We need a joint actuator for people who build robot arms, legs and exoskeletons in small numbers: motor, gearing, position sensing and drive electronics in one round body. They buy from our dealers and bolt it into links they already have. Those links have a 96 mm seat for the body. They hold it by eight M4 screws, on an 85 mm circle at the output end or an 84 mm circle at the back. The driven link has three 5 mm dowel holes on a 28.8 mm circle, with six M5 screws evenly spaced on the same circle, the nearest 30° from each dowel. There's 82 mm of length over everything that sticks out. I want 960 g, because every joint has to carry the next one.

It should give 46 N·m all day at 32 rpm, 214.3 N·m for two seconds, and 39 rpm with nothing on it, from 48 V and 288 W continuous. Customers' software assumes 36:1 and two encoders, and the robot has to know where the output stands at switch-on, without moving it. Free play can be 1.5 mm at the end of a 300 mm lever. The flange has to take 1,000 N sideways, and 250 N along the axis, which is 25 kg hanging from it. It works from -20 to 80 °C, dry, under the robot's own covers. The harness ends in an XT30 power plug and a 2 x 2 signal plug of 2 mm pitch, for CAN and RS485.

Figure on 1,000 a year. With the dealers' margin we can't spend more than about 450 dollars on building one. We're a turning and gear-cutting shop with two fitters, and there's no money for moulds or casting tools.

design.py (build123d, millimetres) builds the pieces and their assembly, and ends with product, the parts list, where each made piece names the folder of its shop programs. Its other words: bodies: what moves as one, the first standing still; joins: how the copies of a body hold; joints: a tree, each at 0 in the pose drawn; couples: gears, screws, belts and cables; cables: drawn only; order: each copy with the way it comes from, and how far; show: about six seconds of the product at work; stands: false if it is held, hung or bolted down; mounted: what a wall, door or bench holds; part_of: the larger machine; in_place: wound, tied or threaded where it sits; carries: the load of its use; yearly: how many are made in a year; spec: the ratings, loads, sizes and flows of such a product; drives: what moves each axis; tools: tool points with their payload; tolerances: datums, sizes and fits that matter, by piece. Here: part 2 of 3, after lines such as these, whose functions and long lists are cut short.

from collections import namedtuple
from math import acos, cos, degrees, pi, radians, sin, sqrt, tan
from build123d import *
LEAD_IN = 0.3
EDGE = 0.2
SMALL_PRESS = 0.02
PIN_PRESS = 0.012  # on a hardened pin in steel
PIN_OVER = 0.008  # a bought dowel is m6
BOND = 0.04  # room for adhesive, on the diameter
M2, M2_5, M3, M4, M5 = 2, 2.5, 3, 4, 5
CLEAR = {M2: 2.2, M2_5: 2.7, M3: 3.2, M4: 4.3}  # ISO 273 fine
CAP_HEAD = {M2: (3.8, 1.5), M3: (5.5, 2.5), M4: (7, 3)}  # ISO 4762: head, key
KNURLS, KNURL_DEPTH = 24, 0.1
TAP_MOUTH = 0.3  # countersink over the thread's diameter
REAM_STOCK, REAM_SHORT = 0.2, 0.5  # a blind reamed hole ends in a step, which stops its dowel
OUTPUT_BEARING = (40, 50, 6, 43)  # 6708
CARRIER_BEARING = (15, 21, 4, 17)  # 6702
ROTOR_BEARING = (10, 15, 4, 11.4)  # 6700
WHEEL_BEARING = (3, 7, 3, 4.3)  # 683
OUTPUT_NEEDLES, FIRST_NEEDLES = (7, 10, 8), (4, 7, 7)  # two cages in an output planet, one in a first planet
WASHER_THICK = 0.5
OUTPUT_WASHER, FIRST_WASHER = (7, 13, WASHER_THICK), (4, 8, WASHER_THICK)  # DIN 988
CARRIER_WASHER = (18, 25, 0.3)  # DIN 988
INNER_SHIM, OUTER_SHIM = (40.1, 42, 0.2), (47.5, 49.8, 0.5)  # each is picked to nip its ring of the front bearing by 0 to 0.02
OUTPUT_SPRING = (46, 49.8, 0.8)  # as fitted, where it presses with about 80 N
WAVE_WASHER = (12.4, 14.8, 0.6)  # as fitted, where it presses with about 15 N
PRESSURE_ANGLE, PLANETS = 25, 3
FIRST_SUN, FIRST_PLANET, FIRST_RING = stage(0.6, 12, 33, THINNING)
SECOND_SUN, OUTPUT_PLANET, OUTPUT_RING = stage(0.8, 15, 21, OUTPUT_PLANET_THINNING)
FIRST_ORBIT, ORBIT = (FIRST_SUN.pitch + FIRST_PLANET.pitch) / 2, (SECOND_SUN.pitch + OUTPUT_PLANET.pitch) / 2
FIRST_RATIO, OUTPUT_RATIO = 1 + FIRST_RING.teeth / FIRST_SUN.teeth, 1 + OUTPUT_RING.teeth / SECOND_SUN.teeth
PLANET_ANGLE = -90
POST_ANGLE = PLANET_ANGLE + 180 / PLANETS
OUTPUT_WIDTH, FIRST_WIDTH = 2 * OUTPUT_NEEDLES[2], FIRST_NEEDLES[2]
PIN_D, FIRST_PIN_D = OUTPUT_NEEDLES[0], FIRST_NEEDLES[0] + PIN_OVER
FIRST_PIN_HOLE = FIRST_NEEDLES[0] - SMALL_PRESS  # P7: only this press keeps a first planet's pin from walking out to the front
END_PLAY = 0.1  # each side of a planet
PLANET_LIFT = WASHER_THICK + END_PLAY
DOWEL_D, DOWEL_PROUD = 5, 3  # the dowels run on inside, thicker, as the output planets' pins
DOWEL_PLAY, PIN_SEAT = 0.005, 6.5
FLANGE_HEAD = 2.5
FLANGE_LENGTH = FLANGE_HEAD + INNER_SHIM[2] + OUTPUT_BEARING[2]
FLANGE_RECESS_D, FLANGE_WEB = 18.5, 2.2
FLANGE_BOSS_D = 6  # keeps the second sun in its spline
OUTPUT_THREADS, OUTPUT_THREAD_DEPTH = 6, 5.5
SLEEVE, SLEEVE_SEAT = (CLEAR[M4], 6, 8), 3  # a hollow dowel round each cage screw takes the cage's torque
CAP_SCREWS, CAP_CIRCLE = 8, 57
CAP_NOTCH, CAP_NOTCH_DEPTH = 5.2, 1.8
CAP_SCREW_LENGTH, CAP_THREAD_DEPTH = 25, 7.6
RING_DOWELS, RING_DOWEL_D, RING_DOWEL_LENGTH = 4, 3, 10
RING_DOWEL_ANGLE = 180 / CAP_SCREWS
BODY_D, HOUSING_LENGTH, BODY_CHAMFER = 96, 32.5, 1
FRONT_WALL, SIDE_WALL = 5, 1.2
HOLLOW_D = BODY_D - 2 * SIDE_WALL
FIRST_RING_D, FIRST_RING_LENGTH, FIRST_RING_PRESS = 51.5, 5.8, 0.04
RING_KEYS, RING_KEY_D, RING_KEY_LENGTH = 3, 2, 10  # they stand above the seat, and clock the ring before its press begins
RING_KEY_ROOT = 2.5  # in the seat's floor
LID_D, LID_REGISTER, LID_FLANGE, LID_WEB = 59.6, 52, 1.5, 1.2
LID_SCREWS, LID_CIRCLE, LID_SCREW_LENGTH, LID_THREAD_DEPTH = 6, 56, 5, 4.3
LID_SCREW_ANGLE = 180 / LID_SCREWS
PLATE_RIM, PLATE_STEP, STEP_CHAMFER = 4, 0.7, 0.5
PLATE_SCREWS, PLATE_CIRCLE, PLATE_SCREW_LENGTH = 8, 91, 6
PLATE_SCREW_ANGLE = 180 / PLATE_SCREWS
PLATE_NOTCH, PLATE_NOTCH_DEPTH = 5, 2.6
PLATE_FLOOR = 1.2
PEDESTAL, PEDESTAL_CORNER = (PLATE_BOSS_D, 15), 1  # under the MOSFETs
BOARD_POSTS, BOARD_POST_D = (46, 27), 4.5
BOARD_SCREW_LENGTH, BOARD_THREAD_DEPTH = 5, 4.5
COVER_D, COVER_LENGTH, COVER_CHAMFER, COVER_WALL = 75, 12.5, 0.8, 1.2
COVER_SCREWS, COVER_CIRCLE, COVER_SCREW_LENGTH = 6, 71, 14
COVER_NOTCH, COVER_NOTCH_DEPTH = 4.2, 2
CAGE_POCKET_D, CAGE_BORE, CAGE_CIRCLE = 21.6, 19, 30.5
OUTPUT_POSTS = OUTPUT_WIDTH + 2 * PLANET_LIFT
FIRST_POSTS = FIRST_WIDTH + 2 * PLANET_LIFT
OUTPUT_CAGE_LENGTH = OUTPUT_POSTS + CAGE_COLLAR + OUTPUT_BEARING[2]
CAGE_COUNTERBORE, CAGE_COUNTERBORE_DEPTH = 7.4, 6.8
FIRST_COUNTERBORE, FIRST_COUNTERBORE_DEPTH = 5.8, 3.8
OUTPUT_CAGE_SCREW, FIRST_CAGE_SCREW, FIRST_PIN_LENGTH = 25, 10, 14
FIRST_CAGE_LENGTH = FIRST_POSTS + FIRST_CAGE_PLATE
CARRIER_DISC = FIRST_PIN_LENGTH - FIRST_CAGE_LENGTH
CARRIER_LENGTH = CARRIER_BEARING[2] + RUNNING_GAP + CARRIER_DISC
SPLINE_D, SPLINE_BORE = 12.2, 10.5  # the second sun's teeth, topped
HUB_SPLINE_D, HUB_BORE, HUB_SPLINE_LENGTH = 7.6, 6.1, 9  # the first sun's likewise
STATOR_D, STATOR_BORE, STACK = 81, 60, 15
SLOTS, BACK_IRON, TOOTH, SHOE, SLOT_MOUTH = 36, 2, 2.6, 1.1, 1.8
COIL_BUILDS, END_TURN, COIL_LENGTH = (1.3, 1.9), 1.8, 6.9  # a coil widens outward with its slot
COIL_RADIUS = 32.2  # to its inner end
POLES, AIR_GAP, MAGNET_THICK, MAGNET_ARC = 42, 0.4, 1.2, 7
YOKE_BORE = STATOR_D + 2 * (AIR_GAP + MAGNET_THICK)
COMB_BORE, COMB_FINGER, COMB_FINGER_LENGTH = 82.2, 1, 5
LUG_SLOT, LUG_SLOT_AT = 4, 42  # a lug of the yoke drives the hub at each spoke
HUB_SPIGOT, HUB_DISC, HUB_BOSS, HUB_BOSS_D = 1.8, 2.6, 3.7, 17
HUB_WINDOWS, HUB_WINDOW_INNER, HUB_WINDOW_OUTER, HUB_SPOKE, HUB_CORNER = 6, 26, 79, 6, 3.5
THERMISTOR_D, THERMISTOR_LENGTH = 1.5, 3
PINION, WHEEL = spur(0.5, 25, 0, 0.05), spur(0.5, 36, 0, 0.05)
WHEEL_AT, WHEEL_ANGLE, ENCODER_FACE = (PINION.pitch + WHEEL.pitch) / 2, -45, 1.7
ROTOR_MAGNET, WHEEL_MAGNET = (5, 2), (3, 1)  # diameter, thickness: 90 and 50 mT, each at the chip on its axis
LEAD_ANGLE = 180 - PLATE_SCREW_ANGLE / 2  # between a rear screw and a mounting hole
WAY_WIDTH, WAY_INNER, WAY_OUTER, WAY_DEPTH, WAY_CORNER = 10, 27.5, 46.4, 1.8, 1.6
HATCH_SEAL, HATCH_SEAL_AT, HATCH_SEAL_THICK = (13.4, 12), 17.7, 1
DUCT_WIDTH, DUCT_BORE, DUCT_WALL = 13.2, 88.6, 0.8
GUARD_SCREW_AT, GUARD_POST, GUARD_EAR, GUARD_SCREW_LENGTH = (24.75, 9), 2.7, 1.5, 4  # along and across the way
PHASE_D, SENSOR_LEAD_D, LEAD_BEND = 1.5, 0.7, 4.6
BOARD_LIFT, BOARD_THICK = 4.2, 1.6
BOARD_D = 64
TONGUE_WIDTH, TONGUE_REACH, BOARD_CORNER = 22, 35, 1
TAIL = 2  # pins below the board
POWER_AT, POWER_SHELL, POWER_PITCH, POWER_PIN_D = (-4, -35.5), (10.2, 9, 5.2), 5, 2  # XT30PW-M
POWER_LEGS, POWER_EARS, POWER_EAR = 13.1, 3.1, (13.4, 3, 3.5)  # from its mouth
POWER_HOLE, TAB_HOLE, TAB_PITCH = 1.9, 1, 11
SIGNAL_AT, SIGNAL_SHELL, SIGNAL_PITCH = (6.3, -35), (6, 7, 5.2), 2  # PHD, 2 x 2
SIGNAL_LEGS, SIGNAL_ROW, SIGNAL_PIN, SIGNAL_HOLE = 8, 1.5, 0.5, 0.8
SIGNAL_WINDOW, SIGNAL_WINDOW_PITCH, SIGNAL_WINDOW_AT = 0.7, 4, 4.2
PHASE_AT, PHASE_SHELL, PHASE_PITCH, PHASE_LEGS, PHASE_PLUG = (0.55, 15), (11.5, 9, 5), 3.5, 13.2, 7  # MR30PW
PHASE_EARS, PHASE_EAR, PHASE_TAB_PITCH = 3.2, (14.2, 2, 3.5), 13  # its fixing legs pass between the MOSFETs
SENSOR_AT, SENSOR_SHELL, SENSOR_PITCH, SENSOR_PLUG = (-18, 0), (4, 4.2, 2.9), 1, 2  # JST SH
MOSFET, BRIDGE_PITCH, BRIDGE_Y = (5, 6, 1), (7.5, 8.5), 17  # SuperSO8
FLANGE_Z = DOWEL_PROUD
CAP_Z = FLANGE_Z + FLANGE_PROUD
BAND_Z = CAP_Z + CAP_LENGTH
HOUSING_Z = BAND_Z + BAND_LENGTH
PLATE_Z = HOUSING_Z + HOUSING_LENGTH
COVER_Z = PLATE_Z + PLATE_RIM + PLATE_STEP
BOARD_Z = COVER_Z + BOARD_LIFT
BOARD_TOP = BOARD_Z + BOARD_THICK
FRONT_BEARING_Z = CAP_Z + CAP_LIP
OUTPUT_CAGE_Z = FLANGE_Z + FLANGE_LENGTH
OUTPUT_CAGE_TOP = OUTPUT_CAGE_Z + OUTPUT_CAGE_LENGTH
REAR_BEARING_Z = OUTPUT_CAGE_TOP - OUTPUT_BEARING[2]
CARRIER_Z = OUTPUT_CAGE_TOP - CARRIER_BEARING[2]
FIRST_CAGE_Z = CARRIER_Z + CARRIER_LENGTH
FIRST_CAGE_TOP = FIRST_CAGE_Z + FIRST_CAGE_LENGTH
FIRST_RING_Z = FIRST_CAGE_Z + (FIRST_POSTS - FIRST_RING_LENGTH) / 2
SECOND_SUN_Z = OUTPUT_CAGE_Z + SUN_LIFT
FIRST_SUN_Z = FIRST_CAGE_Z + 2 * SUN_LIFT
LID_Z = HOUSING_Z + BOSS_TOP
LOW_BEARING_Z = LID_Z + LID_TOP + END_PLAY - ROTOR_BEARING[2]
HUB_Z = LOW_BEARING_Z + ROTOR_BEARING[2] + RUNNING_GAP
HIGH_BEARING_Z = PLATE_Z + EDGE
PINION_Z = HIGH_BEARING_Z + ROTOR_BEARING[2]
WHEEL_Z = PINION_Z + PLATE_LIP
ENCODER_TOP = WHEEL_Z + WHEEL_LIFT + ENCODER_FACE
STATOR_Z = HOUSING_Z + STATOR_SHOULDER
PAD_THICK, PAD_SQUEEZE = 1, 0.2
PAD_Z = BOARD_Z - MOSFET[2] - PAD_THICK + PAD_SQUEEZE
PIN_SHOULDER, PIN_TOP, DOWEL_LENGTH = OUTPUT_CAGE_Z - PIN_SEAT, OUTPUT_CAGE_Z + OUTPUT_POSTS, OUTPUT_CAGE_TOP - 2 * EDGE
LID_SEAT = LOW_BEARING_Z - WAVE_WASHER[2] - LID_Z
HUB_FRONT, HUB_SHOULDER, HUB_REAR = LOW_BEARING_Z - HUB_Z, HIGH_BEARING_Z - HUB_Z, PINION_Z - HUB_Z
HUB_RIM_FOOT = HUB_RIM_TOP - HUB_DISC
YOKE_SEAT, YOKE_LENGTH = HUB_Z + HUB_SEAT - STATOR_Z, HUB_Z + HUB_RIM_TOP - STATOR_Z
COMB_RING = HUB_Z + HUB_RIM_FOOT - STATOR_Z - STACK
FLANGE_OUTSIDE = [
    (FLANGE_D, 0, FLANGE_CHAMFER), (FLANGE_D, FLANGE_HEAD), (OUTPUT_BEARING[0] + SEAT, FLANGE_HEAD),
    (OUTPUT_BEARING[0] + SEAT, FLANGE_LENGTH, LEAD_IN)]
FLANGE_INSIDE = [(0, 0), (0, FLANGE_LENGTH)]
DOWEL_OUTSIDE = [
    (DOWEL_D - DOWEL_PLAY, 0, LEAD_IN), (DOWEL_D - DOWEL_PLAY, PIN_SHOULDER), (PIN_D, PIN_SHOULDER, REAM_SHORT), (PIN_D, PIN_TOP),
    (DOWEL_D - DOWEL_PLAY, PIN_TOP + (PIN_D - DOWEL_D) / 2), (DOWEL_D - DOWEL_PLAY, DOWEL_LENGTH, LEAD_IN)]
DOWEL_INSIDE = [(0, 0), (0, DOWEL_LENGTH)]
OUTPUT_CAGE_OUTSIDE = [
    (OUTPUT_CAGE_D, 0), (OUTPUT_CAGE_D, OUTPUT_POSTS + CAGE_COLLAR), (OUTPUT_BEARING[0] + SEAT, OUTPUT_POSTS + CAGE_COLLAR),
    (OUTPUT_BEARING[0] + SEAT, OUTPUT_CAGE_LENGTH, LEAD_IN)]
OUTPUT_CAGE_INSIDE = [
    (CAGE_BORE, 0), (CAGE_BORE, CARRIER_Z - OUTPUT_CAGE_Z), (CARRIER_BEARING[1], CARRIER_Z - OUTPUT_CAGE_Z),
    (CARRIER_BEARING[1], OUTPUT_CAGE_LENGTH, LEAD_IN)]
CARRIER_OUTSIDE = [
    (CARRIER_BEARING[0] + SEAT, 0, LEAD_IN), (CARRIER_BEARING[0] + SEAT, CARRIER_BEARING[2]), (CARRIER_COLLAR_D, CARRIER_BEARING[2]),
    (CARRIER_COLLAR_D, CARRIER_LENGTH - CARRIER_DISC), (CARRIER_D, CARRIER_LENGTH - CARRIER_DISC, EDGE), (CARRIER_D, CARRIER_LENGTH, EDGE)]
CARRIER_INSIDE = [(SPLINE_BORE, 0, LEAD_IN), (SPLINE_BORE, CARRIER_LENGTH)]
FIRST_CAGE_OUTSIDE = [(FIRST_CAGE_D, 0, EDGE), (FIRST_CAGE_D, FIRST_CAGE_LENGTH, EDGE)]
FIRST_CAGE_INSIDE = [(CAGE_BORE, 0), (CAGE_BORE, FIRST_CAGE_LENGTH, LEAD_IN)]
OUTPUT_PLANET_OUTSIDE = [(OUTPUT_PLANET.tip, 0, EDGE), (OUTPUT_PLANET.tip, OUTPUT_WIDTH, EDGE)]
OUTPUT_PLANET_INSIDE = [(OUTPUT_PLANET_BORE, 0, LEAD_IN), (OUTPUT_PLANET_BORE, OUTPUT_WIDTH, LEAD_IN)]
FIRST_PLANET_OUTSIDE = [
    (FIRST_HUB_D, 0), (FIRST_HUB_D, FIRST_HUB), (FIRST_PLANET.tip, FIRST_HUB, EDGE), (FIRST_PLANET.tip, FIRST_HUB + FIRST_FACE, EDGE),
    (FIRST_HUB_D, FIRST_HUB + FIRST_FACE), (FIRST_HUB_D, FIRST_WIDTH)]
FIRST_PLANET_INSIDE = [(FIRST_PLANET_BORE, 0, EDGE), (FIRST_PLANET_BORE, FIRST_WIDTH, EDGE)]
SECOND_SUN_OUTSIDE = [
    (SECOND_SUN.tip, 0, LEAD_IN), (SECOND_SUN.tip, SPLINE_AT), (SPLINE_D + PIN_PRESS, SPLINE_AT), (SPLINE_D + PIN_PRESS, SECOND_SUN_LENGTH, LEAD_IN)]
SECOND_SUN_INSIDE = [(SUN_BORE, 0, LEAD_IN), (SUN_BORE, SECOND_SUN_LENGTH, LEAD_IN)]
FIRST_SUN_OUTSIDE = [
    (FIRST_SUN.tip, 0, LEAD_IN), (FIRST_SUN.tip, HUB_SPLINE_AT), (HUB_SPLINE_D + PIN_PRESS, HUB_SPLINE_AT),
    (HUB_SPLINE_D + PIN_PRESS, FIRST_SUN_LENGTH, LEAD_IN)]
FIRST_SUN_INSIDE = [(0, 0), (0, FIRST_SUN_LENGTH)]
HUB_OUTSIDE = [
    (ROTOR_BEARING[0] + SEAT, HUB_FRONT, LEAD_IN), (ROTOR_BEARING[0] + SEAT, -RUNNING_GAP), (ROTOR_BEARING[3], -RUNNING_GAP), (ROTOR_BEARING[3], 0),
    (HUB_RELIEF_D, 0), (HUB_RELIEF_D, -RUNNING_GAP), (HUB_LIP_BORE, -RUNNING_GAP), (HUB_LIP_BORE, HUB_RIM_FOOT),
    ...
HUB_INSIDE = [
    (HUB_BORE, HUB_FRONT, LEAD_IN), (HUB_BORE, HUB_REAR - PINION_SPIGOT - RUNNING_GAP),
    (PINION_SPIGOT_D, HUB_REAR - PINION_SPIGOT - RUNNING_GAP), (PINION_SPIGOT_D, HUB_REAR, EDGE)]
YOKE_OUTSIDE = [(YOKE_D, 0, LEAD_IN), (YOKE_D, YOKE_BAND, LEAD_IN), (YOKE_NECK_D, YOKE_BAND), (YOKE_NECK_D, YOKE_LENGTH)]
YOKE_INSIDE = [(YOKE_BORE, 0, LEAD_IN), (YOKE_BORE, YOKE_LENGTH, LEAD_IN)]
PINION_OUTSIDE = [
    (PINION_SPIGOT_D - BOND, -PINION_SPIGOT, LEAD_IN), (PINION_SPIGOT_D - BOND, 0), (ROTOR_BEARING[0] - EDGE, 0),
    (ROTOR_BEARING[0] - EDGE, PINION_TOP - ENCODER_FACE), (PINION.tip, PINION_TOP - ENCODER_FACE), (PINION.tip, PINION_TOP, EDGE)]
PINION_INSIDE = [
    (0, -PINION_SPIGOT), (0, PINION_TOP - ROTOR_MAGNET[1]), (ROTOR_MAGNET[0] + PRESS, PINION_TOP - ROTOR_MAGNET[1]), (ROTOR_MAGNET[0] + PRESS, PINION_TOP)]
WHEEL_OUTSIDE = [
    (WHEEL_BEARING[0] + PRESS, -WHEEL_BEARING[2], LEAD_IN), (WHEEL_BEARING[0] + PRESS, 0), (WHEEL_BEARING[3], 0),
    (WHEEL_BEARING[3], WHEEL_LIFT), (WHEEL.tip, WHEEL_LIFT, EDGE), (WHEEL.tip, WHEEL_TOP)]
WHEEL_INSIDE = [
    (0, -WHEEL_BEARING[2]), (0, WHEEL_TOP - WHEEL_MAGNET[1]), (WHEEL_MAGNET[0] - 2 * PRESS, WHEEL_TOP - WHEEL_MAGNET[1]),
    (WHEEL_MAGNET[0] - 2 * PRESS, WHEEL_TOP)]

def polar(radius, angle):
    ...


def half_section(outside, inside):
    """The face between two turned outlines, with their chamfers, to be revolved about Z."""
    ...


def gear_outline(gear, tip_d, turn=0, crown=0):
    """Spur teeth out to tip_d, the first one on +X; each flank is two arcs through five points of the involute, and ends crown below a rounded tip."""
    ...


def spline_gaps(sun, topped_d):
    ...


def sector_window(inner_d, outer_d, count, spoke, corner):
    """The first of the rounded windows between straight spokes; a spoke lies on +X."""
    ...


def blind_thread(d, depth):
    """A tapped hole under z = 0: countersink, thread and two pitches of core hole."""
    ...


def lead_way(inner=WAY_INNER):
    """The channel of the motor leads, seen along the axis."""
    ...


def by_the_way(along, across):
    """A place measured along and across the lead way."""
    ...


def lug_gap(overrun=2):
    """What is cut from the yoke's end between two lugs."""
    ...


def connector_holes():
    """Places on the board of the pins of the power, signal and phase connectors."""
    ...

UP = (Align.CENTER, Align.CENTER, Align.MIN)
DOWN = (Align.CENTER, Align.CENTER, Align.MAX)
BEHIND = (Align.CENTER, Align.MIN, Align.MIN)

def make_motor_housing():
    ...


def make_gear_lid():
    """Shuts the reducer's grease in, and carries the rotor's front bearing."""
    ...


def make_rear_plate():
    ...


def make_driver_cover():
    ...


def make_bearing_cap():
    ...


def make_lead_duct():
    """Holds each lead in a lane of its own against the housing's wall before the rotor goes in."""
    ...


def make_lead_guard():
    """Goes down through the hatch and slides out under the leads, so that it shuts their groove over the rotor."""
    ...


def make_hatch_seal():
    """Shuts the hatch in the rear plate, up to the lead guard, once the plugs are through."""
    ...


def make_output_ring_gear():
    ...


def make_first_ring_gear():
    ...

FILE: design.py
def make_output_flange():
    link_thread = blind_thread(M5, OUTPUT_THREAD_DEPTH)
    with BuildPart() as flange:
        revolve(half_section(FLANGE_OUTSIDE, FLANGE_INSIDE), Axis.Z)
        with BuildSketch(Plane.XY.offset(FLANGE_WEB)):
            Circle(FLANGE_RECESS_D / 2)
            Circle(FLANGE_BOSS_D / 2, mode=Mode.SUBTRACT)
        extrude(amount=FLANGE_LENGTH, mode=Mode.SUBTRACT)
        with Locations((0, 0, FLANGE_LENGTH)):
            # each pin is pressed down to its shoulder
            with PolarLocations(ORBIT, PLANETS, PLANET_ANGLE):
                CounterSinkHole((PIN_D - PIN_PRESS) / 2, PIN_D / 2 + LEAD_IN, PIN_SEAT, 90)
                Hole(DOWEL_D / 2)
            # the cage's sleeves and threads, which the screws' threadlocker seals
            with PolarLocations(CAGE_CIRCLE / 2, PLANETS, POST_ANGLE):
                CounterSinkHole((SLEEVE[1] - PIN_PRESS) / 2, SLEEVE[1] / 2 + LEAD_IN, SLEEVE_SEAT, 90)
                Hole(M4 / 2)
        # threads for the driven link, on the dowels' circle
        with Locations(Rot(X=180)), PolarLocations(ORBIT, OUTPUT_THREADS):
            add(link_thread, mode=Mode.SUBTRACT)
    return flange.part


def make_output_dowel():
    """The link's dowel, the needles' raceway and a journal in the output cage, in one."""
    with BuildPart() as dowel:
        revolve(half_section(DOWEL_OUTSIDE, DOWEL_INSIDE), Axis.Z)
    return dowel.part

def make_output_cage():
    """A back plate for the far ends of the output planets' pins, on three dowelled posts whose feet clamp the front bearing on the flange."""
    with BuildPart() as cage:
        revolve(half_section(OUTPUT_CAGE_OUTSIDE, OUTPUT_CAGE_INSIDE), Axis.Z)
        with PolarLocations(ORBIT, PLANETS, PLANET_ANGLE):
            Cylinder(CAGE_POCKET_D / 2, OUTPUT_POSTS, align=UP, mode=Mode.SUBTRACT)
            with Locations(Pos(Z=OUTPUT_POSTS) * Rot(X=180)):
                CounterSinkHole(DOWEL_D / 2, PIN_D / 2 + EDGE, OUTPUT_CAGE_LENGTH, 90)
        with PolarLocations(CAGE_CIRCLE / 2, PLANETS, POST_ANGLE):
            with Locations((0, 0, OUTPUT_CAGE_LENGTH)):
                CounterBoreHole(CLEAR[M4] / 2, CAGE_COUNTERBORE / 2, CAGE_COUNTERBORE_DEPTH)
            with Locations(Rot(X=180)):
                CounterSinkHole(SLEEVE[1] / 2, SLEEVE[1] / 2 + LEAD_IN, SLEEVE[2] - SLEEVE_SEAT + REAM_SHORT, 90)
    return cage.part


def make_first_carrier():
    with BuildPart() as carrier:
        revolve(half_section(CARRIER_OUTSIDE, CARRIER_INSIDE), Axis.Z)
        extrude(spline_gaps(SECOND_SUN, SPLINE_D), amount=CARRIER_LENGTH, dir=(0, 0, 1), mode=Mode.SUBTRACT)
        with Locations((0, 0, CARRIER_LENGTH)):
            with PolarLocations(FIRST_ORBIT, PLANETS, PLANET_ANGLE):
                CounterSinkHole(FIRST_PIN_HOLE / 2, FIRST_PIN_D / 2 + LEAD_IN, CARRIER_DISC, 90)
            with PolarLocations(CAGE_CIRCLE / 2, PLANETS, POST_ANGLE):
                CounterSinkHole(M3 / 2, (M3 + TAP_MOUTH) / 2, CARRIER_DISC, 90)
    return carrier.part


def make_first_cage():
    """Posts and back plate of the first carrier."""
    with BuildPart() as cage:
        revolve(half_section(FIRST_CAGE_OUTSIDE, FIRST_CAGE_INSIDE), Axis.Z)
        with PolarLocations(FIRST_ORBIT, PLANETS, PLANET_ANGLE):
            Cylinder(CAGE_POCKET_D / 2, FIRST_POSTS, align=UP, mode=Mode.SUBTRACT)
            with Locations(Pos(Z=FIRST_POSTS) * Rot(X=180)):
                CounterSinkHole((FIRST_PIN_D + DOWEL_PLAY) / 2, FIRST_PIN_D / 2 + LEAD_IN, FIRST_CAGE_LENGTH, 90)
        with Locations((0, 0, FIRST_CAGE_LENGTH)), PolarLocations(CAGE_CIRCLE / 2, PLANETS, POST_ANGLE):
            CounterBoreHole(CLEAR[M3] / 2, FIRST_COUNTERBORE / 2, FIRST_COUNTERBORE_DEPTH)
    return cage.part


def hobbed(gear, outside, inside):
    """A turned blank with teeth wherever it stands above their roots."""
    with BuildPart() as wheel:
        revolve(half_section(outside, inside), Axis.Z)
        extrude(gear_outline(gear, gear.tip + EDGE / 2), amount=BODY_D, dir=(0, 0, 1), both=True, mode=Mode.INTERSECT)
    return wheel.part


def make_output_planet():
    return hobbed(OUTPUT_PLANET, OUTPUT_PLANET_OUTSIDE, OUTPUT_PLANET_INSIDE)


def make_first_planet():
    return hobbed(FIRST_PLANET, FIRST_PLANET_OUTSIDE, FIRST_PLANET_INSIDE)


def make_second_sun():
    return hobbed(SECOND_SUN, SECOND_SUN_OUTSIDE, SECOND_SUN_INSIDE)


def make_sun_shaft():
    """The first sun; its topped end is a spline in the rotor hub."""
    return hobbed(FIRST_SUN, FIRST_SUN_OUTSIDE, FIRST_SUN_INSIDE)


# ---- Motor

def make_rotor_hub():
    """A spoked disc with a dished rim, and a journal on each side."""
    window = sector_window(HUB_WINDOW_INNER, HUB_WINDOW_OUTER, HUB_WINDOWS, HUB_SPOKE, HUB_CORNER)
    with BuildPart() as hub:
        revolve(half_section(HUB_OUTSIDE, HUB_INSIDE), Axis.Z)
        with BuildSketch(Plane.XY.offset(HUB_RIM_FOOT)):
            with PolarLocations(0, HUB_WINDOWS):
                add(window)
            with PolarLocations(LUG_SLOT_AT + LUG_SLOT, HUB_WINDOWS):
                SlotCenterToCenter(2 * LUG_SLOT, LUG_SLOT)
        extrude(amount=HUB_DISC - HUB_RIM_FOOT, mode=Mode.SUBTRACT)
        extrude(spline_gaps(FIRST_SUN, HUB_SPLINE_D), amount=HUB_REAR, dir=(0, 0, 1), both=True, mode=Mode.SUBTRACT)
    return hub.part


def make_rotor_yoke():
    gap = lug_gap()
    with BuildPart() as yoke:
        revolve(half_section(YOKE_OUTSIDE, YOKE_INSIDE), Axis.Z)
        with BuildSketch(Plane.XY.offset(YOKE_SEAT)):
            with PolarLocations(0, HUB_WINDOWS):
                add(gap)
        extrude(amount=HUB_DISC, mode=Mode.SUBTRACT)
    return yoke.part


def make_magnet_comb():
    """Lies against the hub: its ring stops the magnets, and its fingers hold them at their pitch."""
    with BuildPart() as comb:
        with BuildSketch():
            with PolarLocations(COMB_BORE / 2, POLES, (MAGNET_ARC + 360 / POLES) / 2):
                Rectangle(4 * MAGNET_THICK, COMB_FINGER)
        extrude(amount=-COMB_FINGER_LENGTH)
        Cylinder(BODY_D / 2, COMB_RING, align=UP)
        Cylinder((YOKE_BORE - BOND) / 2, 2 * STACK, mode=Mode.INTERSECT)
        Hole(COMB_BORE / 2)
    return comb.part


def make_pole_magnet():
    inner, outer = YOKE_BORE - 2 * MAGNET_THICK, YOKE_BORE - BOND
    with BuildPart() as magnet:
        revolve(half_section([(outer, 0), (outer, STACK)], [(inner, 0), (inner, STACK)]), Axis.Z, MAGNET_ARC)
    return magnet.part


def make_stator_core():
    with BuildPart() as core:
        with BuildSketch():
            Circle(STATOR_D / 2)
            Circle(STATOR_D / 2 - SHOE, mode=Mode.SUBTRACT)
            with PolarLocations(STATOR_D / 2, SLOTS, 180 / SLOTS):
                Rectangle(4 * SHOE, SLOT_MOUTH, mode=Mode.SUBTRACT)
            with PolarLocations(STATOR_BORE / 2, SLOTS):
                Rectangle((STATOR_D - STATOR_BORE - SHOE) / 2, TOOTH, align=(Align.MIN, Align.CENTER))
            Circle(STATOR_BORE / 2 + BACK_IRON)
            Circle(STATOR_BORE / 2, mode=Mode.SUBTRACT)
        extrude(amount=STACK)
    return core.part


def make_coil():
    with BuildPart() as coil:
        for along, build in zip((0, COIL_LENGTH), COIL_BUILDS):
            with BuildSketch(Plane.YZ.offset(along)):
                RectangleRounded(TOOTH + 2 * build, STACK + 2 * END_TURN, END_TURN)
        loft(ruled=True)
        Box(2 * COIL_LENGTH, TOOTH, STACK, mode=Mode.SUBTRACT)
    return coil.part


def make_thermistor():
    with BuildPart() as bead:
        Box(THERMISTOR_LENGTH, THERMISTOR_D, THERMISTOR_D, align=DOWN)
        fillet(bead.edges(), LEAD_IN)
    return bead.part


# ---- Encoders and driver

def make_encoder_pinion():
    """Carries the rotor's encoder magnet on the axis, and drives the encoder wheel."""
    return hobbed(PINION, PINION_OUTSIDE, PINION_INSIDE)


def make_encoder_wheel():
    return hobbed(WHEEL, WHEEL_OUTSIDE, WHEEL_INSIDE)


def make_disc_magnet(d, thickness):
    with BuildPart() as magnet:
        Cylinder(d / 2, thickness, align=DOWN)
    return magnet.part


def board_outline():
    way = lead_way(WAY_INNER - 1)
    with BuildSketch() as outline:
        Circle(BOARD_D / 2)
        Rectangle(TONGUE_WIDTH, TONGUE_REACH, align=(Align.CENTER, Align.MAX))
        fillet([v for v in outline.vertices() if v.Y < -1], BOARD_CORNER)
        add(way, mode=Mode.SUBTRACT)
    return outline.sketch


def make_driver_board():
    power, signal, phase = connector_holes()
    with BuildPart() as board:
        extrude(board_outline(), amount=BOARD_THICK)
        with GridLocations(*BOARD_POSTS, 2, 2):
            Hole(CLEAR[M2] / 2)
        with Locations(*power, *phase):
            Hole(POWER_HOLE / 2)
        with Locations(*signal):
            Hole(SIGNAL_HOLE / 2)
        with Locations((POWER_AT[0], POWER_AT[1] + POWER_EARS)), GridLocations(TAB_PITCH, 0, 2, 1):
            Hole(TAB_HOLE / 2)
        with Locations((PHASE_AT[0] + PHASE_EARS, PHASE_AT[1])), GridLocations(0, PHASE_TAB_PITCH, 1, 2):
            Hole(TAB_HOLE / 2)
    return board.part


def make_thermal_pad():
    with BuildPart() as pad:
        with BuildSketch():
            RectangleRounded(*PEDESTAL, PEDESTAL_CORNER)
        extrude(amount=PAD_THICK)
    return pad.part


def make_mosfet():
    with BuildPart() as mosfet:
        Box(*MOSFET, align=DOWN)
    return mosfet.part


# ---- Connectors: the mouth is at y = 0 and faces -Y, the board's top is z = 0

SHELL_WALL, SHELL_BACK, SHELL_KEY = 0.5, 2, 1.4
LEG_D = POWER_HOLE - EDGE


def keyed_mouth(shell, inset=0):
    """A bullet connector's section: two corners are cut off, so that it mates one way only."""
    with BuildSketch(Plane.XZ) as mouth:
        with Locations((0, shell[2] / 2)):
            Rectangle(shell[0] - 2 * inset, shell[2] - 2 * inset)
        fillet(mouth.vertices().group_by(Axis.X)[-1], 0.8 - inset)
        chamfer(mouth.vertices().group_by(Axis.X)[0], SHELL_KEY - 0.6 * inset)
    return mouth.sketch


def make_power_shell():
    with BuildPart() as shell:
        extrude(keyed_mouth(POWER_SHELL), amount=-POWER_SHELL[1])
        with BuildSketch():
            with Locations((0, POWER_EARS)):
                RectangleRounded(*POWER_EAR[:2], 2 * LEAD_IN)
        extrude(amount=POWER_EAR[2])
        with Locations((0, POWER_EARS)), GridLocations(TAB_PITCH, 0, 2, 1):
            Cylinder((TAB_HOLE - EDGE) / 2, BOARD_THICK + LEAD_IN, align=DOWN)
        extrude(keyed_mouth(POWER_SHELL, SHELL_WALL), amount=SHELL_BACK - POWER_SHELL[1], mode=Mode.SUBTRACT)
        with Locations(Plane.XZ), Locations((0, POWER_SHELL[2] / 2)), GridLocations(POWER_PITCH, 0, 2, 1):
            Hole(POWER_PIN_D / 2)
    return shell.part


def make_power_pin():
    height = POWER_SHELL[2] / 2
    with BuildPart() as pin:
        with BuildSketch(Plane.XZ.offset(-SHELL_WALL)):
            with Locations((0, height)):
                Circle(POWER_PIN_D / 2)
        extrude(amount=SHELL_WALL - POWER_LEGS - POWER_PIN_D / 2)
        fillet(pin.edges().sort_by(Axis.Y)[0], 0.8)
        # the cross slit that makes the tip springy
        with Locations((0, 0, height)):
            Box(EDGE, 8, POWER_PIN_D + 1, mode=Mode.SUBTRACT)
            Box(POWER_PIN_D + 1, 8, EDGE, mode=Mode.SUBTRACT)
        with Locations((0, POWER_LEGS, height)):
            Cylinder(LEG_D / 2, height + BOARD_THICK + TAIL, align=DOWN)
    return pin.part


def make_signal_shell():
    width, length, height = SIGNAL_SHELL
    with BuildPart() as shell:
        Box(width, length, height, align=BEHIND)
        with Locations((0, 0, SHELL_WALL)):
            Box(width - 2 * SHELL_WALL, length - SHELL_BACK, height - 2 * SHELL_WALL, align=BEHIND, mode=Mode.SUBTRACT)
        # key slot in the roof, notches in the cheeks and the floor
        with Locations((0, 0, height - SHELL_WALL)):
            Box(1.4, length - SHELL_BACK, SHELL_WALL, align=BEHIND, mode=Mode.SUBTRACT)
        with Locations((0, 0, SIGNAL_ROW)):
            Box(width, 2, 1, align=BEHIND, mode=Mode.SUBTRACT)
        Box(width - 3 * SHELL_WALL, 1, SHELL_WALL, align=BEHIND, mode=Mode.SUBTRACT)
        with BuildSketch(Plane.XZ):
            with Locations((0, SIGNAL_ROW + SIGNAL_PITCH / 2)), GridLocations(SIGNAL_PITCH, SIGNAL_PITCH, 2, 2):
                Rectangle(SIGNAL_PIN, SIGNAL_PIN)
            # two windows in the back wall
            with Locations((0, SIGNAL_WINDOW_AT)), GridLocations(SIGNAL_WINDOW_PITCH, 0, 2, 1):
                Rectangle(SIGNAL_WINDOW, SIGNAL_WINDOW)
        extrude(amount=-length, mode=Mode.SUBTRACT)
    return shell.part


def signal_pin(row):
    height, leg = SIGNAL_ROW + row * SIGNAL_PITCH, SIGNAL_LEGS + row * SIGNAL_PITCH
    with BuildPart() as pin:
        with Locations((0, 1, height - SIGNAL_PIN / 2)):
            Box(SIGNAL_PIN, leg - 1, SIGNAL_PIN, align=BEHIND)
        with Locations((0, leg, height + SIGNAL_PIN / 2)):
            Box(SIGNAL_PIN, SIGNAL_PIN, height + BOARD_THICK + TAIL, align=DOWN)
    return pin.part


def make_can_pin():
    return signal_pin(0)


def make_rs485_pin():
    return signal_pin(1)


def make_phase_socket():
    height = PHASE_SHELL[2] / 2
    with BuildPart() as socket:
        extrude(keyed_mouth(PHASE_SHELL), amount=-PHASE_SHELL[1])
        with Locations((0, PHASE_EARS)):
            Box(*PHASE_EAR, align=UP)
            with GridLocations(PHASE_TAB_PITCH, 0, 2, 1):
                Cylinder((TAB_HOLE - EDGE) / 2, BOARD_THICK + LEAD_IN, align=DOWN)
        extrude(keyed_mouth(PHASE_SHELL, SHELL_WALL), amount=SHELL_BACK - PHASE_SHELL[1], mode=Mode.SUBTRACT)
        with BuildSketch(Plane.XZ.offset(-PHASE_SHELL[1])):
            with Locations((0, height)), GridLocations(PHASE_PITCH, 0, 3, 1):
                Circle(POWER_PIN_D / 2)
        extrude(amount=PHASE_SHELL[1] - PHASE_LEGS - POWER_PIN_D / 2)
        with Locations((0, PHASE_LEGS, height)), GridLocations(PHASE_PITCH, 0, 3, 1):
            Cylinder(LEG_D / 2, height + BOARD_THICK + TAIL, align=DOWN)
    return socket.part


def make_phase_plug():
    with BuildPart() as plug:
        extrude(keyed_mouth(PHASE_SHELL, END_PLAY), amount=PHASE_PLUG)
        extrude(keyed_mouth(PHASE_SHELL, SHELL_WALL - SMALL_PRESS), amount=SHELL_BACK + EDGE - PHASE_SHELL[1])
    return plug.part


def make_sensor_socket():
    width, length, height = SENSOR_SHELL
    with BuildPart() as socket:
        Box(width, length, height, align=BEHIND)
        with Locations((0, 0, SHELL_WALL)):
            Box(width - 2 * SHELL_WALL, length - 1, height - 2 * SHELL_WALL, align=BEHIND, mode=Mode.SUBTRACT)
    return socket.part


def make_sensor_plug():
    width, length, height = SENSOR_SHELL
    with BuildPart() as plug:
        with Locations((0, -SENSOR_PLUG, EDGE)):
            Box(width, SENSOR_PLUG, height - EDGE, align=BEHIND)
        with Locations((0, 0, SHELL_WALL)):
            Box(width - 2 * (SHELL_WALL - SMALL_PRESS), length - 1 - EDGE, height - 2 * SHELL_WALL, align=BEHIND)
    return plug.part


# ---- Standard parts

def make_ring(bore, outside, thickness):
    """A washer, shim or needle cage."""
    with BuildPart() as ring:
        Cylinder(outside / 2, thickness, align=UP)
        Hole(bore / 2)
    return ring.part


def make_dowel_sleeve():
    bore, outside, length = SLEEVE
    with BuildPart() as sleeve:
        revolve(half_section([(outside, 0, REAM_SHORT), (outside, length, REAM_SHORT)], [(bore, 0), (bore, length)]), Axis.Z)
    return sleeve.part


def make_inner_ring(bore, outside, width, shoulder):
    with BuildPart() as ring:
        revolve(half_section([(shoulder, 0), (shoulder, width)], [(bore, 0, EDGE), (bore, width, EDGE)]), Axis.Z)
    return ring.part


def make_outer_ring(bore, outside, width, shoulder):
    """With the balls and both seals."""
    lip = shoulder + 2 * EDGE
    with BuildPart() as ring:
        revolve(half_section([(outside, 0, LEAD_IN), (outside, width, LEAD_IN)], [(lip, 0), (lip, width)]), Axis.Z)
    return ring.part


def make_dowel(d, length):
    with BuildPart() as dowel:
        Cylinder(d / 2, length, align=UP)
        chamfer(dowel.edges().filter_by(GeomType.CIRCLE), d / 10)
    return dowel.part


def make_socket_screw(d, length, knurled=False):
    head, key = CAP_HEAD[d]
    with BuildPart() as screw:
        revolve(half_section([(d, -length, 0.12 * d), (d, 0), (head, 0), (head, d, d / 10)], [(0, -length), (0, d)]), Axis.Z)
        with BuildSketch(Plane.XY.offset(d)):
            RegularPolygon(key / 2, 6, major_radius=False)
        extrude(amount=-0.55 * d, mode=Mode.SUBTRACT)
        if knurled:
            with BuildSketch():
                with PolarLocations(head / 2, KNURLS, 180 / KNURLS):
                    RegularPolygon(KNURL_DEPTH, 4)
            extrude(amount=d, mode=Mode.SUBTRACT)
    return screw.part


def make_button_screw(d, length, head=4.7, height=1.4, key=1.5):
    with BuildPart() as screw:
        with BuildSketch(Plane.XZ):
            with BuildLine():
                Polyline((0.2 * head, height), (0, height), (0, -length), (d / 2 - LEAD_IN, -length), (d / 2, LEAD_IN - length),
                         (d / 2, 0), (head / 2, 0), (head / 2, EDGE))
                RadiusArc((0.2 * head, height), (head / 2, EDGE), head / 2)
            make_face()
        revolve(axis=Axis.Z)
        with BuildSketch(Plane.XY.offset(height)):
            RegularPolygon(key / 2, 6, major_radius=False)
        extrude(amount=-1, mode=Mode.SUBTRACT)
    return screw.part


def around(d, count, z, start=0):
    """Evenly spaced places on a circle."""
    return [Rot(Z=start + k * 360 / count) * Pos(d / 2, 0, z) for k in range(count)]


def on_pins(orbit, *heights):
    return [place for z in heights for place in around(2 * orbit, PLANETS, z, PLANET_ANGLE)]


THERMISTOR_ANGLE = 180  # on the coil beside the lead way
THERMISTOR_AT = COIL_RADIUS + THERMISTOR_LENGTH / 2

if __name__ == "__main__":
    output_inner, output_outer = make_inner_ring(*OUTPUT_BEARING), make_outer_ring(*OUTPUT_BEARING)
    rotor_inner, rotor_outer = make_inner_ring(*ROTOR_BEARING), make_outer_ring(*ROTOR_BEARING)
    output_planet, first_planet = make_output_planet(), make_first_planet()
    output_needles, first_needles = make_ring(*OUTPUT_NEEDLES), make_ring(FIRST_PIN_D, FIRST_NEEDLES[1] + PIN_OVER, FIRST_WIDTH)
    output_dowel, first_pin, sleeve = make_output_dowel(), make_dowel(FIRST_PIN_D, FIRST_PIN_LENGTH), make_dowel_sleeve()
    ring_dowel, ring_key = make_dowel(RING_DOWEL_D, RING_DOWEL_LENGTH), make_dowel(RING_KEY_D, RING_KEY_LENGTH)
    output_washer, first_washer = make_ring(*OUTPUT_WASHER), make_ring(*FIRST_WASHER)
    cap_screw = make_button_screw(M2_5, CAP_SCREW_LENGTH)
    plate_screw, cover_screw = make_socket_screw(M2, PLATE_SCREW_LENGTH, knurled=True), make_socket_screw(M2, COVER_SCREW_LENGTH, knurled=True)
    board_screw, lid_screw = make_socket_screw(M2, BOARD_SCREW_LENGTH), make_socket_screw(M2, LID_SCREW_LENGTH)
    output_cage_screw, first_cage_screw = make_socket_screw(M4, OUTPUT_CAGE_SCREW), make_socket_screw(M3, FIRST_CAGE_SCREW)
    coil, pole_magnet, mosfet = make_coil(), make_pole_magnet(), make_mosfet()
    power_pin, can_pin, rs485_pin = make_power_pin(), make_can_pin(), make_rs485_pin()

    in_mesh, at_leads, at_wheel = Rot(Z=PLANET_ANGLE), Rot(Z=LEAD_ANGLE), Rot(Z=WHEEL_ANGLE) * Pos(X=WHEEL_AT)
    at_power, at_signal = Pos(*POWER_AT, BOARD_TOP), Pos(*SIGNAL_AT, BOARD_TOP)
    at_phase, at_sensor = Pos(*PHASE_AT, BOARD_TOP) * Rot(Z=-90), Pos(*SENSOR_AT, BOARD_TOP) * Rot(Z=-90)

    assembly = Compound(children=[
        Pos(Z=HOUSING_Z) * make_motor_housing(),  # Motor housing-1
        Pos(Z=BAND_Z) * make_output_ring_gear(),  # Output ring gear-1
        *[place * ring_dowel for place in around(CAP_CIRCLE, RING_DOWELS, HOUSING_Z - RING_DOWEL_LENGTH / 2, RING_DOWEL_ANGLE)],  # Ring dowel
        Pos(Z=CAP_Z) * make_bearing_cap(),  # Bearing cap-1
        *[place * Rot(X=180) * cap_screw for place in around(CAP_CIRCLE, CAP_SCREWS, CAP_Z + CAP_NOTCH_DEPTH)],  # Cap screw
        Pos(Z=FIRST_RING_Z) * make_first_ring_gear(),  # First ring gear-1
        *[place * ring_key for place in around(FIRST_RING_D, RING_KEYS, FIRST_RING_Z - RING_KEY_ROOT)],  # Ring key
        Pos(Z=LID_Z) * make_gear_lid(),  # Gear lid-1

        *[place * lid_screw for place in around(LID_CIRCLE, LID_SCREWS, LID_Z + LID_FLANGE, LID_SCREW_ANGLE)],  # Lid screw
        Pos(Z=STATOR_Z) * make_stator_core(),  # Stator core-1
        *[place * coil for place in around(2 * COIL_RADIUS, SLOTS, STATOR_Z + STACK / 2)],  # Stator coil
        Rot(Z=THERMISTOR_ANGLE) * Pos(THERMISTOR_AT, 0, STATOR_Z - END_TURN) * make_thermistor(),  # Thermistor-1
        at_leads * Pos(Z=HOUSING_Z + FRONT_WALL) * make_lead_duct(),  # Lead duct-1

        Pos(Z=FLANGE_Z) * make_output_flange(),  # Output flange-1
        *[place * output_dowel for place in on_pins(ORBIT, 0)],  # Output dowel
        *[place * sleeve for place in around(CAGE_CIRCLE, PLANETS, OUTPUT_CAGE_Z - SLEEVE_SEAT, POST_ANGLE)],  # Dowel sleeve
        *[Pos(Z=z) * output_inner for z in (FRONT_BEARING_Z, REAR_BEARING_Z)],  # Output bearing inner ring
        *[Pos(Z=z) * output_outer for z in (FRONT_BEARING_Z, REAR_BEARING_Z)],  # Output bearing outer ring
        Pos(Z=FLANGE_Z + FLANGE_HEAD) * make_ring(*INNER_SHIM),  # Inner shim-1
        Pos(Z=OUTPUT_CAGE_Z) * make_ring(*OUTER_SHIM),  # Outer shim-1
        Pos(Z=OUTPUT_CAGE_TOP) * make_ring(*OUTPUT_SPRING),  # Output wave washer-1
        *[place * output_washer for place in on_pins(ORBIT, OUTPUT_CAGE_Z, PIN_TOP - WASHER_THICK)],  # Thrust washer
        *[place * Pos(Z=PLANET_LIFT) * output_needles for place in on_pins(ORBIT, OUTPUT_CAGE_Z, OUTPUT_CAGE_Z + OUTPUT_NEEDLES[2])],  # Output needle set
        *[place * output_planet for place in on_pins(ORBIT, OUTPUT_CAGE_Z + PLANET_LIFT)],  # Output planet
        Pos(Z=OUTPUT_CAGE_Z) * make_output_cage(),  # Output cage-1
        *[place * output_cage_screw for place in around(CAGE_CIRCLE, PLANETS, OUTPUT_CAGE_TOP - CAGE_COUNTERBORE_DEPTH, POST_ANGLE)],  # Output cage screw

        Pos(Z=CARRIER_Z) * make_first_carrier(),  # First carrier-1
        Pos(Z=SECOND_SUN_Z) * in_mesh * make_second_sun(),  # Second sun-1
        Pos(Z=CARRIER_Z) * make_inner_ring(*CARRIER_BEARING),  # Carrier bearing inner ring-1
        Pos(Z=CARRIER_Z) * make_outer_ring(*CARRIER_BEARING),  # Carrier bearing outer ring-1
        *[place * first_pin for place in on_pins(FIRST_ORBIT, FIRST_CAGE_Z - CARRIER_DISC)],  # First planet pin
        *[place * first_washer for place in on_pins(FIRST_ORBIT, FIRST_CAGE_Z, FIRST_CAGE_Z + FIRST_POSTS - WASHER_THICK)],  # First thrust washer
        *[place * first_needles for place in on_pins(FIRST_ORBIT, FIRST_CAGE_Z + PLANET_LIFT)],  # First needle set
        *[place * first_planet for place in on_pins(FIRST_ORBIT, FIRST_CAGE_Z + PLANET_LIFT)],  # First planet
        Pos(Z=FIRST_CAGE_Z) * make_first_cage(),  # First cage-1
        *[place * first_cage_screw for place in around(CAGE_CIRCLE, PLANETS, FIRST_CAGE_TOP - FIRST_COUNTERBORE_DEPTH, POST_ANGLE)],  # First cage screw
        Pos(Z=FIRST_CAGE_TOP) * make_ring(*CARRIER_WASHER),  # Carrier washer-1

        Pos(Z=FIRST_SUN_Z) * in_mesh * make_sun_shaft(),  # Sun shaft-1
        *[Pos(Z=z) * rotor_inner for z in (LOW_BEARING_Z, HIGH_BEARING_Z)],  # Rotor bearing inner ring
        *[Pos(Z=z) * rotor_outer for z in (LOW_BEARING_Z, HIGH_BEARING_Z)],  # Rotor bearing outer ring
        Pos(Z=LID_Z + LID_SEAT) * make_ring(*WAVE_WASHER),  # Wave washer-1
        Pos(Z=HUB_Z) * make_rotor_hub(),  # Rotor hub-1
        Pos(Z=STATOR_Z) * make_rotor_yoke(),  # Rotor yoke-1
        Pos(Z=STATOR_Z + STACK) * make_magnet_comb(),  # Magnet comb-1
        *[place * pole_magnet for place in around(0, POLES, STATOR_Z)],  # Pole magnet
        Pos(Z=PINION_Z) * Rot(Z=WHEEL_ANGLE) * make_encoder_pinion(),  # Encoder pinion-1
        Pos(Z=ENCODER_TOP) * make_disc_magnet(*ROTOR_MAGNET),  # Rotor encoder magnet-1
        at_wheel * Pos(Z=WHEEL_Z) * Rot(Z=180 / WHEEL.teeth) * make_encoder_wheel(),  # Encoder wheel-1
        at_wheel * Pos(Z=ENCODER_TOP) * make_disc_magnet(*WHEEL_MAGNET),  # Output encoder magnet-1
        at_wheel * Pos(Z=WHEEL_Z - WHEEL_BEARING[2]) * make_inner_ring(*WHEEL_BEARING),  # Wheel bearing inner ring-1
        at_wheel * Pos(Z=WHEEL_Z - WHEEL_BEARING[2]) * make_outer_ring(*WHEEL_BEARING),  # Wheel bearing outer ring-1

        Pos(Z=PLATE_Z) * make_rear_plate(),  # Rear plate-1
        *[place * plate_screw for place in around(PLATE_CIRCLE, PLATE_SCREWS, PLATE_Z + PLATE_RIM - PLATE_NOTCH_DEPTH, PLATE_SCREW_ANGLE)],  # Rear plate screw
        at_leads * Pos(Z=PLATE_Z) * make_lead_guard(),  # Lead guard-1
        at_leads * Pos(*GUARD_SCREW_AT, PLATE_Z + GUARD_POST + GUARD_EAR) * make_socket_screw(M2, GUARD_SCREW_LENGTH),  # Guard screw-1
        at_leads * Pos(HATCH_SEAL_AT, 0, PLATE_Z + PLATE_FLOOR) * make_hatch_seal(),  # Hatch seal-1
        Pos(0, BRIDGE_Y, PAD_Z) * make_thermal_pad(),  # Thermal pad-1
        Pos(Z=BOARD_Z) * make_driver_board(),  # Driver board-1
        *[Pos(0, BRIDGE_Y, BOARD_Z) * place * mosfet for place in GridLocations(*BRIDGE_PITCH, 3, 2)],  # MOSFET
        at_power * make_power_shell(),  # Power connector-1
        *[at_power * place * power_pin for place in GridLocations(POWER_PITCH, 0, 2, 1)],  # Power pin
        at_signal * make_signal_shell(),  # Signal connector-1
        *[at_signal * place * can_pin for place in GridLocations(SIGNAL_PITCH, 0, 2, 1)],  # CAN pin
        *[at_signal * place * rs485_pin for place in GridLocations(SIGNAL_PITCH, 0, 2, 1)],  # RS485 pin
        at_phase * make_phase_socket(),  # Phase socket-1
        at_phase * make_phase_plug(),  # Phase plug-1
        at_sensor * make_sensor_socket(),  # Thermistor socket-1
        at_sensor * make_sensor_plug(),  # Thermistor plug-1
        *[Pos(Z=BOARD_TOP) * place * board_screw for place in GridLocations(*BOARD_POSTS, 2, 2)],  # Board screw
        Pos(Z=COVER_Z) * make_driver_cover(),  # Driver cover-1
        *[place * cover_screw for place in around(COVER_CIRCLE, COVER_SCREWS, COVER_Z + COVER_LENGTH - COVER_NOTCH_DEPTH)],  # Cover screw
    ])


def copies(name, last, first=1):
    return [f"{name}-{k}" for k in range(first, last + 1)]


def made(folder, material, finish):
    return {"folder": folder, "material": material, "finish": finish}


def bought(name, material, finish, grams, **more):
    return {"bought": name, "material": material, "finish": finish, "grams": grams, **more}


def from_rear(*names, travel=30):
    return {"put": list(names), "from": [0, 0, 1], "travel": travel}


def from_front(*names, travel=30):
    return {"put": list(names), "from": [0, 0, -1], "travel": travel}


def bearing(name, k=1):
    return f"{name} bearing inner ring-{k}", f"{name} bearing outer ring-{k}"


def hinge(name, on, z, at=(0, 0)):
    return {"name": name, "type": "hinge", "on": on, "moves": name, "at": [*at, z], "axis": [0, 0, 1]}


def motor_lead(d, finish, lane, start, end):
    """From the winding, under the rotor's edge, up its lane of the duct, through the rear plate and round the board to its plug."""
    out = polar(1, LEAD_ANGLE)
    wall, riser = sqrt(((DUCT_BORE + HOLLOW_D) / 4 + DUCT_WALL / 2) ** 2 - lane ** 2), WAY_INNER + WAY_CORNER
    low, high = HOUSING_Z + FRONT_WALL + WAY_DEPTH / 2, PLATE_Z + WAY_DEPTH / 2
    stations = [(wall - LEAD_BEND, low, 1, 0), (wall, low + LEAD_BEND, 0, 1), (wall, high - LEAD_BEND, 0, 1),
                (wall - LEAD_BEND, high, -1, 0), (riser + LEAD_BEND, high, -1, 0), (riser, high + LEAD_BEND, 0, 1), (riser, end[2] - LEAD_BEND, 0, 1)]
    way = [["housing", start, [*out, 0]]]
    way += [["housing", [*by_the_way(r, lane), z], [run * out[0], run * out[1], rise]] for r, z, run, rise in stations]
    over = [way[-1][1][0] + LEAD_BEND, way[-1][1][1], end[2]]
    return {"d": d, "finish": finish, "through": way + [["housing", over, [1, 0, 0]], ["housing", end, [1, 0, 0]]]}


BLACK = "#232326 anodised aluminium"
XT30 = "power connector XT30PW-M, 15 A, 30 A for a minute"
PHD = "signal connector PHD 2.0 mm 2 x 2, right angle"
B6708 = "thin-section ball bearing 6708-2RS 40 x 50 x 6"
B6702 = "thin-section ball bearing 6702-ZZ C3 15 x 21 x 4"  # the second sun swells its journal
B6700 = "thin-section ball bearing 6700-2RS C3 10 x 15 x 4"
EACH = range(1, PLANETS + 1)
PIN_ANGLES = {k: PLANET_ANGLE + (k - 1) * 360 / PLANETS for k in EACH}
FIRST_PLANET_TURNS = -FIRST_RING.teeth / FIRST_PLANET.teeth * OUTPUT_RATIO  # on its pin, in one turn of the output

product = {
    "name": "Robot joint actuator, 96 mm, 36:1, two encoders, 48 V",
    "yearly": 1000,
    "pieces": {
        "Motor housing": made("motor_housing", "aluminium 6061-T6", BLACK),
        "Rear plate": made("rear_plate", "aluminium 6061-T6", BLACK),
        "Driver cover": made("driver_cover", "aluminium 6061-T6", BLACK),
        "Bearing cap": made("bearing_cap", "aluminium 6061-T6", BLACK),
        "Output ring gear": made("output_ring_gear", "alloy steel 42CrMo4", "steel"),
        "First ring gear": made("first_ring_gear", "alloy steel 42CrMo4", "steel"),
        "Output flange": made("output_flange", "alloy steel 42CrMo4", "nickel"),
        "Output cage": made("output_cage", "aluminium 7075-T6", "aluminium"),
        "Output planet": made("output_planet", "case-hardening steel 16MnCr5", "steel"),
        "First carrier": made("first_carrier", "alloy steel 42CrMo4", "steel"),
        "First cage": made("first_cage", "aluminium 7075-T6", "aluminium"),
        "First planet": made("first_planet", "case-hardening steel 16MnCr5", "steel"),
        "Second sun": made("second_sun", "case-hardening steel 16MnCr5", "steel"),
        "Sun shaft": made("sun_shaft", "case-hardening steel 16MnCr5", "steel"),
        "Rotor hub": made("rotor_hub", "aluminium 7075-T6", "aluminium"),
        "Rotor yoke": made("rotor_yoke", "mild steel S235", "zinc steel"),
        "Magnet comb": made("magnet_comb", "PA12", "black plastic"),
        "Output dowel": made("output_dowel", "bearing steel 100Cr6", "steel"),
        "Gear lid": made("gear_lid", "aluminium 6061-T6", "aluminium"),
        "Encoder pinion": made("encoder_pinion", "brass C360", "brass"),
        "Encoder wheel": made("encoder_wheel", "acetal (POM)", "black plastic"),
        "Lead duct": made("lead_duct", "PA12", "black plastic"),
        "Lead guard": made("lead_guard", "PA12", "black plastic"),
        "Hatch seal": made("hatch_seal", "silicone", "black rubber"),
        "Thermal pad": made("thermal_pad", "silicone", "#7f9cc0 rubber"),
        "Driver board": made("driver_board", "FR4", "#5f9a78 plastic"),
        "Stator core": bought("motor stator core 8115, 81 x 60 x 15, 36 slots, bonded 0.2 mm silicon steel, epoxy coated", "steel", "dark grey paint", 146),
        "Stator coil": bought("enamelled copper wire 0.45 mm, class 200, 12 turns of three strands", "copper", "copper", 2.1),
        "Pole magnet": bought("arc magnet NdFeB N45SH 15 x 5.1 x 1.2", "NdFeB", "nickel", 0.68),
        "Thermistor": bought("NTC thermistor 10k, glass bead with PTFE leads, to 250 C", "glass", "black glass", 0.02),
        "Rotor encoder magnet": bought("disc magnet NdFeB N42SH 5 x 2, diametral", "NdFeB", "nickel", 0.3),
        "Output encoder magnet": bought("disc magnet NdFeB N42SH 3 x 1, diametral", "NdFeB", "nickel", 0.05),
        "Output bearing inner ring": bought(B6708, "steel", "steel", 8),
        "Output bearing outer ring": bought(B6708, "steel", "steel", 15),
        "Carrier bearing inner ring": bought(B6702, "steel", "steel", 1.2),
        "Carrier bearing outer ring": bought(B6702, "steel", "steel", 2.2),
        "Rotor bearing inner ring": bought(B6700, "steel", "steel", 0.7),
        "Rotor bearing outer ring": bought(B6700, "steel", "steel", 1.2),
        "Wheel bearing inner ring": {"bought": "BEARING 683"},
        "Wheel bearing outer ring": {"bought": "BEARING 683"},
        "Output needle set": bought("needle roller bearing K 7 x 10 x 8 TN, caged", "steel", "steel", 1),
        "First needle set": bought("needle roller bearing K 4 x 7 x 7 TN, caged", "steel", "steel", 0.5),
        "First planet pin": bought("hardened dowel pin ISO 8734 4 x 14", "steel", "steel", 1.4),
        "Dowel sleeve": bought("ground hollow dowel 6 x 4.3 x 8, h6", "steel", "steel", 0.85),
        "Ring dowel": bought("hardened dowel pin ISO 8734 3 x 10", "steel", "steel", 0.55),
        "Ring key": {"bought": f"ISO2338 {RING_KEY_D}x{RING_KEY_LENGTH}"},
        "Thrust washer": bought("hardened shim washer DIN 988 7 x 13 x 0.5", "spring steel", "steel", 0.37),
        "First thrust washer": bought("hardened shim washer DIN 988 4 x 8 x 0.5", "spring steel", "steel", 0.15),
        "Carrier washer": bought("hardened shim washer DIN 988 18 x 25 x 0.3", "spring steel", "steel", 0.55),
        "Inner shim": bought("shim washer 40.1 x 42 x 0.2, from a set in steps of 0.02", "spring steel", "steel", 0.2),
        "Outer shim": bought("shim washer 47.5 x 49.8 x 0.5, from a set in steps of 0.02", "spring steel", "steel", 0.7),
        "Wave washer": bought("wave washer for a 15 mm bearing, 12.4 x 14.8 x 0.2, free height 1.1", "spring steel", "blackened steel", 0.1),
        "Output wave washer": bought("wave washer for a 50 mm bearing, 46 x 49.8 x 0.4, five waves, free height 2", "spring steel", "blackened steel", 0.9),
        # every screw goes in with medium threadlocker; those of the two cages are of class 12.9
        "Cap screw": {"bought": f"ISO7380 M2.5x{CAP_SCREW_LENGTH}", "finish": "blackened steel"},
        "Rear plate screw": {"bought": f"ISO4762 M2x{PLATE_SCREW_LENGTH}", "finish": "blackened steel"},
        "Cover screw": {"bought": f"ISO4762 M2x{COVER_SCREW_LENGTH}", "finish": "blackened steel"},
        "Board screw": {"bought": f"ISO4762 M2x{BOARD_SCREW_LENGTH}"},
        "Lid screw": {"bought": f"ISO4762 M2x{LID_SCREW_LENGTH}"},
        "Guard screw": {"bought": f"ISO4762 M2x{GUARD_SCREW_LENGTH}"},
        "Output cage screw": {"bought": f"ISO4762 M4x{OUTPUT_CAGE_SCREW}"},
        "First cage screw": {"bought": f"ISO4762 M3x{FIRST_CAGE_SCREW}"},
        "MOSFET": bought("MOSFET BSC040N10NS5, 100 V 100 A", "epoxy", "black plastic", 0.1),
        "Power connector": bought(XT30, "PA6", "black plastic", 0.4),
        "Power pin": bought(XT30, "brass", "gold", 0.4),
        "Signal connector": bought(PHD, "PA6", "#eee6d2 plastic", 0.2),
        "CAN pin": bought(PHD, "brass", "tin", 0.03),
        "RS485 pin": bought(PHD, "brass", "tin", 0.03),
        "Phase socket": bought("three-pole connector MR30PW-M, 15 A, 30 A for a minute", "PA6", "yellow plastic", 1.5),
        "Phase plug": bought("three-pole plug MR30-FB, 15 A, 30 A for a minute", "PA6", "yellow plastic", 1.3),
        "Thermistor socket": bought("connector JST SH SM02B-SRSS-TB", "PA6", "#eee6d2 plastic", 0.1),
        "Thermistor plug": bought("plug JST SHR-02V-S", "PA6", "white plastic", 0.05),
    },
    "bodies": {
        "housing": ["Motor housing-1"],
        "output": ["Output flange-1", "Output cage-1", "Inner shim-1", "Carrier bearing outer ring-1", *copies("Output bearing inner ring", 2),
                   *copies("Output dowel", PLANETS), *copies("Dowel sleeve", PLANETS), *copies("Output needle set", 2 * PLANETS),
                   *copies("Output cage screw", PLANETS), *copies("Thrust washer", 2 * PLANETS)],
        "first carrier": ["First carrier-1", "First cage-1", "Second sun-1", "Carrier bearing inner ring-1", "Carrier washer-1",
                          *copies("First planet pin", PLANETS), *copies("First needle set", PLANETS), *copies("First cage screw", PLANETS),
                          *copies("First thrust washer", 2 * PLANETS)],
        "rotor": ["Sun shaft-1", "Rotor hub-1", "Rotor yoke-1", "Magnet comb-1", "Encoder pinion-1", "Rotor encoder magnet-1",
                  *copies("Rotor bearing inner ring", 2), *copies("Pole magnet", POLES)],
        "encoder wheel": ["Encoder wheel-1", "Output encoder magnet-1", "Wheel bearing inner ring-1"],
        **{f"output planet {k}": [f"Output planet-{k}"] for k in EACH},
        **{f"first planet {k}": [f"First planet-{k}"] for k in EACH},
    },
    "joins": [
        ["First ring gear-1", "Motor housing-1", "press"],
        *[[dowel, "Motor housing-1", "press"] for dowel in copies("Ring dowel", RING_DOWELS)],
        *[[key, "Motor housing-1", "press"] for key in copies("Ring key", RING_KEYS)],
        ["Lead duct-1", "Motor housing-1", "glue"],
        ["Stator core-1", "Motor housing-1", "glue"],
        *[[winding, "Stator core-1", "glue"] for winding in copies("Stator coil", SLOTS)],  # impregnating varnish
        ["Thermistor-1", f"Stator coil-{THERMISTOR_ANGLE * SLOTS // 360 + 1}", "glue"],
        *[[dowel, "Output flange-1", "press"] for dowel in copies("Output dowel", PLANETS)],
        ["Output bearing inner ring-1", "Output flange-1", "press"],
        ["Output bearing inner ring-2", "Output cage-1", "press"],
        *[[sleeve, "Output flange-1", "press"] for sleeve in copies("Dowel sleeve", PLANETS)],
        ["Second sun-1", "First carrier-1", "press"],
        ["Carrier bearing inner ring-1", "First carrier-1", "press"],
        *[[pin, "First carrier-1", "press"] for pin in copies("First planet pin", PLANETS)],
        *[[ring, "Rotor hub-1", "press"] for ring in copies("Rotor bearing inner ring", 2)],
        ["Rotor hub-1", "Sun shaft-1", "press"],  # pressed in wet with retaining compound; its spline carries the torque
        ["Rotor yoke-1", "Rotor hub-1", "press"],  # pressed on wet with retaining compound; its lugs carry the torque
        *[[magnet, "Rotor yoke-1", "glue"] for magnet in copies("Pole magnet", POLES)],
        ["Magnet comb-1", "Rotor yoke-1", "glue"],
        ["Encoder pinion-1", "Rotor hub-1", "glue"],
        ["Rotor encoder magnet-1", "Encoder pinion-1", "glue"],
        ["Output encoder magnet-1", "Encoder wheel-1", "press"],
        ["Wheel bearing inner ring-1", "Encoder wheel-1", "press"],
        ["Wheel bearing outer ring-1", "Rear plate-1", "glue"],
        ["Rear plate-1", "Motor housing-1", "glue"],  # retaining compound, set by an activator, fills the dogs' play, and can be broken for service
        *[[part, "Driver board-1", "solder"] for part in (*copies("MOSFET", 6), *copies("Power pin", 2), *copies("CAN pin", 2),
                                                          *copies("RS485 pin", 2), "Phase socket-1", "Thermistor socket-1")],
        ["Thermal pad-1", "Rear plate-1", "glue"],  # self-adhesive
        ["Hatch seal-1", "Rear plate-1", "glue"],  # self-adhesive
        # both plugs are held by the friction of their contacts and pull out by hand
        ["Phase plug-1", "Phase socket-1", "press"],
        ["Thermistor plug-1", "Thermistor socket-1", "press"],
    ],
